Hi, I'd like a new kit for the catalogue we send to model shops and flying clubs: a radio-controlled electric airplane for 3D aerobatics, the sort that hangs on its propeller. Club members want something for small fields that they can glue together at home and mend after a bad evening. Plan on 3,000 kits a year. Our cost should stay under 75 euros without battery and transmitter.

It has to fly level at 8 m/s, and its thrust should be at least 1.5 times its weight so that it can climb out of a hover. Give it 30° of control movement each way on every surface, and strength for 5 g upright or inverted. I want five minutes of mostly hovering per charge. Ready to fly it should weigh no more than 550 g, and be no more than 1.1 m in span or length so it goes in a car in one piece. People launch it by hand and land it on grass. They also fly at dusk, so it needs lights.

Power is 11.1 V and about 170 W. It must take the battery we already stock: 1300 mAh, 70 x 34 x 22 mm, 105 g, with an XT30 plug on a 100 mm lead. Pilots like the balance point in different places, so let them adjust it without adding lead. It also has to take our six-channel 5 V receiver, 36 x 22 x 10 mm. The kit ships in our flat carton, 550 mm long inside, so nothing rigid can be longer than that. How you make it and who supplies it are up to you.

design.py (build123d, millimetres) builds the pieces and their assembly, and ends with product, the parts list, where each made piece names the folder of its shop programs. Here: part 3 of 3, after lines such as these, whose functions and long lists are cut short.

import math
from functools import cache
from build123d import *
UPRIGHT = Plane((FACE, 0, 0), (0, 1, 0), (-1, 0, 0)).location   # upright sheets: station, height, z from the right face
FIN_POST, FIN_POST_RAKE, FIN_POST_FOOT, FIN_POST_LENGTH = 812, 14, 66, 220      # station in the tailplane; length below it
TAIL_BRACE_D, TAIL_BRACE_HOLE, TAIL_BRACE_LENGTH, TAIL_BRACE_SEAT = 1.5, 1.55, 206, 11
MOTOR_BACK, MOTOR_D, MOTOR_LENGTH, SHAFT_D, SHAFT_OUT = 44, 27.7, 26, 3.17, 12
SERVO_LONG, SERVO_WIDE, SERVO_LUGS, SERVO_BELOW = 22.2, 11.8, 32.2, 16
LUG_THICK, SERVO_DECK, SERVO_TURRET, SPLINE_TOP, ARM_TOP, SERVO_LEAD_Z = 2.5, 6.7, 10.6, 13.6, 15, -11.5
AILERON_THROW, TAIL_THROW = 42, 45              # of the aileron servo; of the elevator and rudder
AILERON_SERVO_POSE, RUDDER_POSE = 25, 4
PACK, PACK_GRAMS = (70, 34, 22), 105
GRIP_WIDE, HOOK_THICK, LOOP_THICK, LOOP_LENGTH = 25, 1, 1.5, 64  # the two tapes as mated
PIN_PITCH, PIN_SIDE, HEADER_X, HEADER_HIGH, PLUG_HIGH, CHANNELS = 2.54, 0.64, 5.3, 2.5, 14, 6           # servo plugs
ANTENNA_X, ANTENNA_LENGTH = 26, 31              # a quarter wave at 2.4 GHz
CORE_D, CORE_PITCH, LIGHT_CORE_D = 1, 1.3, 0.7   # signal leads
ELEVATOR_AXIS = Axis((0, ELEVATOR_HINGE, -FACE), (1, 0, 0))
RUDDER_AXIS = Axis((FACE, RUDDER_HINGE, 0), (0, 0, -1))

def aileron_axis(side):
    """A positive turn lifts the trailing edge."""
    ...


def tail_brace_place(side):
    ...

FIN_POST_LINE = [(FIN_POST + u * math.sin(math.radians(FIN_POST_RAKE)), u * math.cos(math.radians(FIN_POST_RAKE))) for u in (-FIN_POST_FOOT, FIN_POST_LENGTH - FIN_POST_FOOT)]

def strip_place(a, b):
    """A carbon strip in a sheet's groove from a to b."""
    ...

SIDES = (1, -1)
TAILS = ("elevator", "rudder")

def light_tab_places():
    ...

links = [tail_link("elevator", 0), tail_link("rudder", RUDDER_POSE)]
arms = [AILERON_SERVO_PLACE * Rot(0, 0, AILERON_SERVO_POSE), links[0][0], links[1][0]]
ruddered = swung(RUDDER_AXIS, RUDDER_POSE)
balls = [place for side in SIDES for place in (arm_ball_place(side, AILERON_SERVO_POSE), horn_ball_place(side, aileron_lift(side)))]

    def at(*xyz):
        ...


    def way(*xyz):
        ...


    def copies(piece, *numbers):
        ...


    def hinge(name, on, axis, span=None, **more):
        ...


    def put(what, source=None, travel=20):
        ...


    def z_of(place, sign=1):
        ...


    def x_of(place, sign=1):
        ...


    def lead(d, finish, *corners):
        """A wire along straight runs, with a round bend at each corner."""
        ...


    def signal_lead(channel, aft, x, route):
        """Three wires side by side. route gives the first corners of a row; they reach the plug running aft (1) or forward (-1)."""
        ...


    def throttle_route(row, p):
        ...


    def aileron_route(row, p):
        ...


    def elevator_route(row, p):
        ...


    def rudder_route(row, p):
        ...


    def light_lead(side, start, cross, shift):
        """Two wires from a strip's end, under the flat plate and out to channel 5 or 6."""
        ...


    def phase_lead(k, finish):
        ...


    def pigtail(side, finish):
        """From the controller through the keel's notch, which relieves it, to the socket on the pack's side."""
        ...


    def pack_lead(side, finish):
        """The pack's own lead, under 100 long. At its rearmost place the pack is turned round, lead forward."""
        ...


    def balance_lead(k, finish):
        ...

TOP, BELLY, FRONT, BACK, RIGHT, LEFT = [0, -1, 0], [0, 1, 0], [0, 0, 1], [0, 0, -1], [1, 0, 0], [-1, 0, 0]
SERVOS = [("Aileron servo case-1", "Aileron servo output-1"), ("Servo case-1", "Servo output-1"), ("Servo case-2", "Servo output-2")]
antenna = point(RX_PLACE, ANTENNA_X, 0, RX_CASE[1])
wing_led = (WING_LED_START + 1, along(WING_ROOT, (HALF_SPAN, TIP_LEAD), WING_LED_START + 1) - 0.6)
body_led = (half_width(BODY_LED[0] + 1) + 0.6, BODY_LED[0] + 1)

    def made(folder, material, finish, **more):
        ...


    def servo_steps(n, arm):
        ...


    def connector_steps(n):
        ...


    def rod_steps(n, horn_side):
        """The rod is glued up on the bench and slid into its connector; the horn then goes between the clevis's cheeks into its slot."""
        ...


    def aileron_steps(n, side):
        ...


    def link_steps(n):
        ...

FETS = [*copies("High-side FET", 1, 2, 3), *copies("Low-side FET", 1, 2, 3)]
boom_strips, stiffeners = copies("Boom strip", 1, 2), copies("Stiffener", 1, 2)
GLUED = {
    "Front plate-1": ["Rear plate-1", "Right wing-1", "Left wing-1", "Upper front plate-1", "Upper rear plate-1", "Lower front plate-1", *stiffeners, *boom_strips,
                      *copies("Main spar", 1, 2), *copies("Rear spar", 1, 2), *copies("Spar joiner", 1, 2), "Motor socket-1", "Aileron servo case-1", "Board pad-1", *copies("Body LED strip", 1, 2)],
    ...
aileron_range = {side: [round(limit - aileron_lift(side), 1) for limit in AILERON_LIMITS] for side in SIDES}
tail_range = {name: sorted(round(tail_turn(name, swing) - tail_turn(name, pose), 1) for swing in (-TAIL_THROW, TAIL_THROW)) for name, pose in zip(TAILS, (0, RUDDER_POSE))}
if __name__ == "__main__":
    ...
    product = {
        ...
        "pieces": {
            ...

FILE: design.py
            "Hook tape": {"bought": f"self-adhesive hook tape {GRIP_WIDE} wide", "material": "fabric", "finish": "black fabric", "flexible": True, "grams": 1.6},
            "Loop tape": {"bought": f"self-adhesive loop tape {GRIP_WIDE} wide", "material": "fabric", "finish": "black fabric", "flexible": True, "grams": 0.6},
            "Battery": {"bought": "lithium polymer battery 3S 11.1 V 1300 mAh 30C", "material": "PVC", "finish": "#2f5fae plastic", "grams": PACK_GRAMS},
            "Battery strap": {"bought": "hook-and-loop strap 13 x 200", "material": "fabric", "finish": "black fabric", "flexible": True, "grams": 1.5},
            "Balance plug": {"bought": "JST XH plug, 4 poles, for charging", "material": "PA6", "finish": "white plastic", "grams": 0.4},
            "Speed controller": made("speed_controller", "FR4", "green"),
            "Controller sleeve": {"bought": "adhesive-lined heat-shrink sleeve, 40 flat", "material": "PET", "finish": "clear", "flexible": True, "grams": 0.6},
            "High-side FET": {"bought": "P-channel MOSFET SiSS27DN 30 V 50 A, PowerPAK 1212-8", "material": "epoxy", "finish": "black plastic", "grams": 0.03},
            "Low-side FET": {"bought": "N-channel MOSFET SiS454DN 20 V 35 A, PowerPAK 1212-8", "material": "epoxy", "finish": "black plastic", "grams": 0.03},
            "Sink tape": {"bought": "thermally conductive adhesive tape 0.25, insulating", "material": "acrylic", "finish": "white plastic", "flexible": True, "grams": 0.15},
            "Heat sink": made("heat_sink", "aluminium 6063-T6", "aluminium"),
            "Bullet socket": {"bought": "bullet connector 3.5 mm 30 A, female", "material": "brass", "finish": "gold", "grams": 0.5},
            "Bullet plug": {"bought": "bullet connector 3.5 mm 30 A, male, sleeved", "material": "brass", "finish": "black plastic", "grams": 0.6},
            "Battery socket": {"bought": "XT30U-M cable connector 30 A", "material": "PA6", "finish": "#f0c419 plastic", "grams": 0.9},
            "Battery plug": {"bought": "XT30U-F plug 30 A", "material": "PA6", "finish": "#f0c419 plastic", "grams": 1},
            "Receiver": {"bought": "6-channel 2.4 GHz receiver, 5 V, with failsafe, bound to the set's transmitter", "material": "ABS", "finish": "black plastic", "grams": 6},
            "Servo plug": {"bought": "servo plug, 3 pins, 2.54 pitch, 3 A", "material": "PBT-GF30", "finish": "black plastic", "grams": 0.4},
            "Board pad": made("board_pad", "foam", "#3c3c3c plastic"),      # foam tape, sticky on both faces
            "Wing LED strip": {"bought": "self-adhesive LED strip 2.7 wide, 5 V 0.5 W, 530 long", "material": "PET", "finish": "#e6e0fa plastic", "flexible": True, "grams": 1},
            "Body LED strip": {"bought": "self-adhesive LED strip 2.7 wide, 5 V 0.35 W, 367 long", "material": "PET", "finish": "#f5e3d3 plastic", "flexible": True, "grams": 0.7},
            "Light tab": {"bought": "glass-fibre tape 24 wide", "material": "PET", "finish": "#e4e6e6 plastic", "flexible": True, "grams": 0.1},
        },
        "bodies": {
            "frame": ["Front plate-1"],
            "propeller": ["Motor bell-1", "Collet-1", "Prop driver-1", "Propeller-1", "Spinner nut-1"],
            "aileron servo": ["Aileron servo output-1", "Aileron arm-1", "Arm screw-1", *copies("Link ball", 1, 3), *copies("Link screw", 1, 3), *copies("Link nut", 1, 3)],
            "right rod": ["Aileron rod-1", *copies("Link socket", 1, 2)],
            "left rod": ["Aileron rod-2", *copies("Link socket", 3, 4)],
            "right aileron": ["Right aileron-1", "Aileron rib-1", "Aileron spar-1", "Aileron horn-1", "Link ball-2", "Link screw-2", "Link nut-2"],
            "left aileron": ["Left aileron-1", "Aileron rib-2", "Aileron spar-2", "Aileron horn-2", "Link ball-4", "Link screw-4", "Link nut-4"],
            "elevator servo": ["Servo output-1", "Tail arm-1", "Arm screw-2"],
            "elevator rod": ["Elevator rod-1", "Rod end-1", "Rod connector-1", "Set screw-1", "Connector clip-1", "Clevis-1", "Clevis pin-1"],
            "elevator": ["Elevator-1", "Elevator joiner-1", "Tail horn-1"],
            "rudder servo": ["Servo output-2", "Tail arm-2", "Arm screw-3"],
            "rudder rod": ["Rudder rod-1", "Rod end-2", "Rod connector-2", "Set screw-2", "Connector clip-2", "Clevis-2", "Clevis pin-2"],
            "rudder": ["Rudder-1", "Rudder spar-1", "Tail horn-2"],
        },
        "joins": [
            # Contact adhesive for polypropylene on primed faces; hot-melt at the servos, which peels off for a change; tapes, pads, lights and the sleeve stick by their own coats.
            # Epoxy joins carbon to carbon, plywood and steel. Cyanoacrylate holds the clevises, and locks the aileron rods' threads once neutral is set on them
            *[[a, b, "glue"] for a, others in GLUED.items() for b in others],
            ["Collet-1", "Motor bell-1", "clamp"],      # a taper collet that the spinner nut draws shut, with no cross screw
            *[[f"Clevis pin-{n}", f"Clevis-{n}", "press"] for n in (1, 2)],
            ["Battery strap-1", "Battery-1", "tie"],    # the strap keeps the loop tape pressed into the hooks, which take 8 N a cm2 along the fuselage: 128 N
            *[[part, "Speed controller-1", "solder"] for part in (*copies("Bullet socket", 1, 2, 3), *FETS)],
            *[[f"Bullet plug-{n}", f"Bullet socket-{n}", "press"] for n in (1, 2, 3)],
            ["Battery plug-1", "Battery socket-1", "press"],
            *[[f"Servo plug-{n + 1}", "Receiver-1", "press"] for n in range(CHANNELS)],
        ],
        "joints": [
            hinge("propeller", "frame", Axis((0, MOTOR_BACK - MOTOR_LENGTH / 2, 0), (0, -1, 0))),
            hinge("aileron servo", "frame", Axis(arms[0] * Pos(0, 0, SERVO_TURRET)), [-AILERON_THROW - AILERON_SERVO_POSE, AILERON_THROW - AILERON_SERVO_POSE]),
            *[hinge(f"{hand} aileron", "frame", aileron_axis(side), aileron_range[side], flexes=f"{hand.title()} aileron tape-1") for hand, side in zip(("right", "left"), SIDES)],
            *[{"name": f"{hand} rod", "type": "ball", "on": "aileron servo", "moves": f"{hand} rod", "at": at(place.position), "axis": z_of(place)} for hand, place in zip(("right", "left"), balls[::2])],
            *[hinge(f"{name} servo", "frame", Axis(arm * Pos(0, 0, SERVO_TURRET)), tail_range[name]) for name, arm in zip(TAILS, arms[1:])],
            *[hinge(f"{name} rod", f"{name} servo", Axis(front)) for name, (_, front, _) in zip(TAILS, links)],
            hinge("elevator", "frame", ELEVATOR_AXIS, [-TAIL_THROW, TAIL_THROW], flexes="Elevator tape-1"),
            hinge("rudder", "frame", RUDDER_AXIS, [-TAIL_THROW - RUDDER_POSE, TAIL_THROW - RUDDER_POSE], flexes="Rudder tape-1"),
        ],
        "loops": [
            *[{"between": [f"{hand} rod", f"{hand} aileron"], "type": "ball", "at": at(place.position), "axis": z_of(place)} for hand, place in zip(("right", "left"), balls[1::2])],
            *[{"between": [f"{name} rod", name], "at": at(rear.position), "axis": z_of(rear)} for name, (_, _, rear) in zip(TAILS, links)],
        ],
        "drives": [
            {"joint": "propeller", "by": ["Motor stator-1", "Motor bell-1"], "rated": 0.1, "peak": 0.12, "speed": 72000},
            {"joint": "aileron servo", "by": list(SERVOS[0]), "rated": 0.12, "peak": 0.24, "speed": 600},
            *[{"joint": f"{name} servo", "by": list(servo), "rated": 0.08, "peak": 0.15, "speed": 600} for name, servo in zip(TAILS, SERVOS[1:])],
        ],
        # 11.1 V, 15.3 A at full throttle (13.5 A on a fresh pack), as the controller holds the draw to 170 W: battery (39 A), XT30 on a 16 AWG pigtail, 30 A fuse, speed controller (20 A), three 18 AWG phase wires with bullets, motor.
        # 5 V, 3 A: the controller's step-down converter, throttle lead, receiver channel 3, the receiver's rail.
        # Servos, each with its own bridge and potentiometer: channel 1 ailerons (1 A stalled), 2 elevator and 4 rudder (0.65 A). Lights (0.35 A): channels 5 and 6.
        # The motor has no encoder or brake. Throttle cut, failsafe and low-voltage cut-off stop it, and a thermistor at the bridges cuts it back; the battery plug isolates everything.
        # The pack has no protection chip: the fuse and the cut-off guard it in use, and a charger balances its cells through the four-pole plug.
        # A bead of hot-melt relieves each soldered lead and fixes the pigtail in the keel's notch, and the leads are drawn without their slack
        "cables": [
            *[phase_lead(k, finish) for k, finish in enumerate(("red rubber", "yellow rubber", "black rubber"))],
            *[wire(side, finish) for wire in (pigtail, pack_lead) for side, finish in zip(SIDES, ("red rubber", "black rubber"))],
            *[balance_lead(k, finish) for k, finish in enumerate(("black plastic", "blue plastic", "yellow plastic", "red plastic"))],
            *signal_lead(1, 1, 31, aileron_route), *signal_lead(2, -1, 29, elevator_route), *signal_lead(3, 1, 37, throttle_route), *signal_lead(4, -1, 32, rudder_route),
            lead(CORE_D, "grey plastic", antenna, antenna + Vector(5, 0, 0), antenna + Vector(5, 0, ANTENNA_LENGTH - 5)),
            *light_lead(1, wing_led, 246, -0.5), *light_lead(-1, wing_led, 258, -0.5),
            *[wire for side, cross in zip(SIDES, (270, 262)) for wire in light_lead(side, body_led, cross, 0.5)],
        ],
        "order": [
            put("Front plate-1"), put("Rear plate-1", BELLY), put("Tailplane-1", BELLY), put("Right wing-1", RIGHT), put("Left wing-1", LEFT),
            *[put(f"{piece}-{n}", BELLY) for piece in ("Main spar", "Rear spar", "Spar joiner") for n in (1, 2)], put([*stiffeners, "Tail spar-1"], BELLY),
            *aileron_steps(1, 1), *aileron_steps(2, -1),
            {"group": "elevator", "steps": [put("Elevator-1"), put("Elevator joiner-1", BELLY)]}, put("@elevator", BACK), put("Elevator tape-1", TOP),
            {"group": "lower plate", "steps": [put("Lower front plate-1"), put("Lower rear plate-1", RIGHT)]}, put("@lower plate", BELLY, 30),
            put("Battery tray-1", LEFT), put("Hook tape-1", LEFT),
            *[put(f"Boom strip-{n}", way(side, 0, 1)) for n, side in enumerate(SIDES, 1)],
            {"group": "yokes", "steps": [put("Brace yoke-1"), put("Brace yoke-2", BACK)]}, put("@yokes", BELLY, 30),
            put(copies("Brace gusset", 1, 2, 3, 4), BELLY), put(copies("Wing brace", 1, 3), FRONT), put(copies("Wing brace", 2, 4), BACK),
            *[put(f"Tail brace-{n}", z_of(tail_brace_place(side)), TAIL_BRACE_LENGTH) for n, side in enumerate(SIDES, 1)],
            {"group": "upper plate", "steps": [put("Upper front plate-1"), put("Upper rear plate-1", RIGHT)]}, put("@upper plate", TOP, 40),
            put("Fin post-1", x_of(UPRIGHT * strip_place(*FIN_POST_LINE), -1), FIN_POST_LENGTH + 5),
            {"group": "rudder", "steps": [put("Rudder-1"), put("Rudder spar-1", z_of(ruddered * UPRIGHT))]}, put("@rudder", BACK), put("Rudder tape-1", RIGHT, 10),
            put("Motor socket-1", FRONT, 60),
            {"group": "aileron drive", "steps": servo_steps(1, "Aileron arm-1")}, {"put": ["@aileron drive"], "path": [[0, -SERVO_BELOW - 1, 0], [50, 0, 0]]},
            *link_steps(1), *link_steps(2),
            {"group": "elevator drive", "steps": servo_steps(2, "Tail arm-1") + connector_steps(1)}, put("@elevator drive", LEFT, 30),
            {"group": "rudder drive", "steps": servo_steps(3, "Tail arm-2") + connector_steps(2)}, put("@rudder drive", RIGHT, 30),
            *rod_steps(1, BELLY), *rod_steps(2, z_of(ruddered * UPRIGHT, -1)),
            {"group": "motor", "steps": [put(["Motor base-1", "Motor stator-1", "Motor bearing-1", "Motor bearing-2", "Motor bell-1"]), put("Cross mount-1", BACK), put(copies("Motor screw", 1, 2, 3, 4), BACK)]},
            put("@motor", FRONT, 40), put(copies("Mount screw", 1, 2, 3, 4), FRONT, 40),
            {"group": "controller", "steps": [put("Speed controller-1"), put(FETS, BELLY), put("Controller sleeve-1", FRONT, 60), put(copies("Bullet socket", 1, 2, 3), BELLY),
                                              put("Sink tape-1", BELLY), put("Heat sink-1", BELLY), put("Board pad-1", TOP)]},
            put("@controller", BELLY), put(copies("Bullet plug", 1, 2, 3), FRONT, 8), put("Battery socket-1", LEFT),
            {"group": "radio", "steps": [put("Receiver-1"), put("Board pad-2", LEFT)]},
            put("@radio", RIGHT), *[put(f"Servo plug-{n + 1}", RIGHT, 10) for n in range(CHANNELS)],
            put("Wing LED strip-1", way(1, -1, 0), 10), put("Wing LED strip-2", way(-1, -1, 0), 10), put("Body LED strip-1", BELLY, 10), put("Body LED strip-2", BELLY, 10),
            *[put(f"Light tab-{n}", way(Plane(place).y_dir * -1)) for n, place in enumerate(light_tab_places(), 1)],
            {"group": "pack", "steps": [put("Battery-1"), put("Loop tape-1", RIGHT)]}, put("@pack", LEFT), {"put": ["Battery strap-1"], "in_place": "threaded"},
            put("Balance plug-1", LEFT),
            put("Collet-1", FRONT), put("Prop driver-1", FRONT, 30), put("Propeller-1", FRONT), put("Spinner nut-1", FRONT),
            put("Battery plug-1", BELLY, 8),        # last, so the motor is dead while the propeller goes on
        ],
        "show": [
            {"light": True, "move": {"propeller": 720}, "seconds": 0.8, "steady": True},
            {"move": {"propeller": 1800, "aileron servo": -AILERON_THROW - AILERON_SERVO_POSE}, "seconds": 1, "steady": True},
            {"move": {"propeller": 2880, "aileron servo": AILERON_THROW - AILERON_SERVO_POSE, "elevator servo": tail_range["elevator"][1]}, "seconds": 1, "steady": True},
            {"move": {"propeller": 3960, "aileron servo": -AILERON_SERVO_POSE, "elevator servo": tail_range["elevator"][0]}, "seconds": 1, "steady": True},
            {"move": {"propeller": 4680, "elevator servo": 0, "rudder servo": tail_range["rudder"][0]}, "seconds": 0.7, "steady": True},
            {"move": {"propeller": 5760, "rudder servo": tail_range["rudder"][1]}, "seconds": 1, "steady": True},
            {"move": {"propeller": 6480, "rudder servo": 0, "aileron servo": 0}, "seconds": 0.7, "steady": True},
        ],
        "spec": {"grams": 330 + PACK_GRAMS, "size": [990, None, None], "volts": 11.1, "watts": 170},
    }
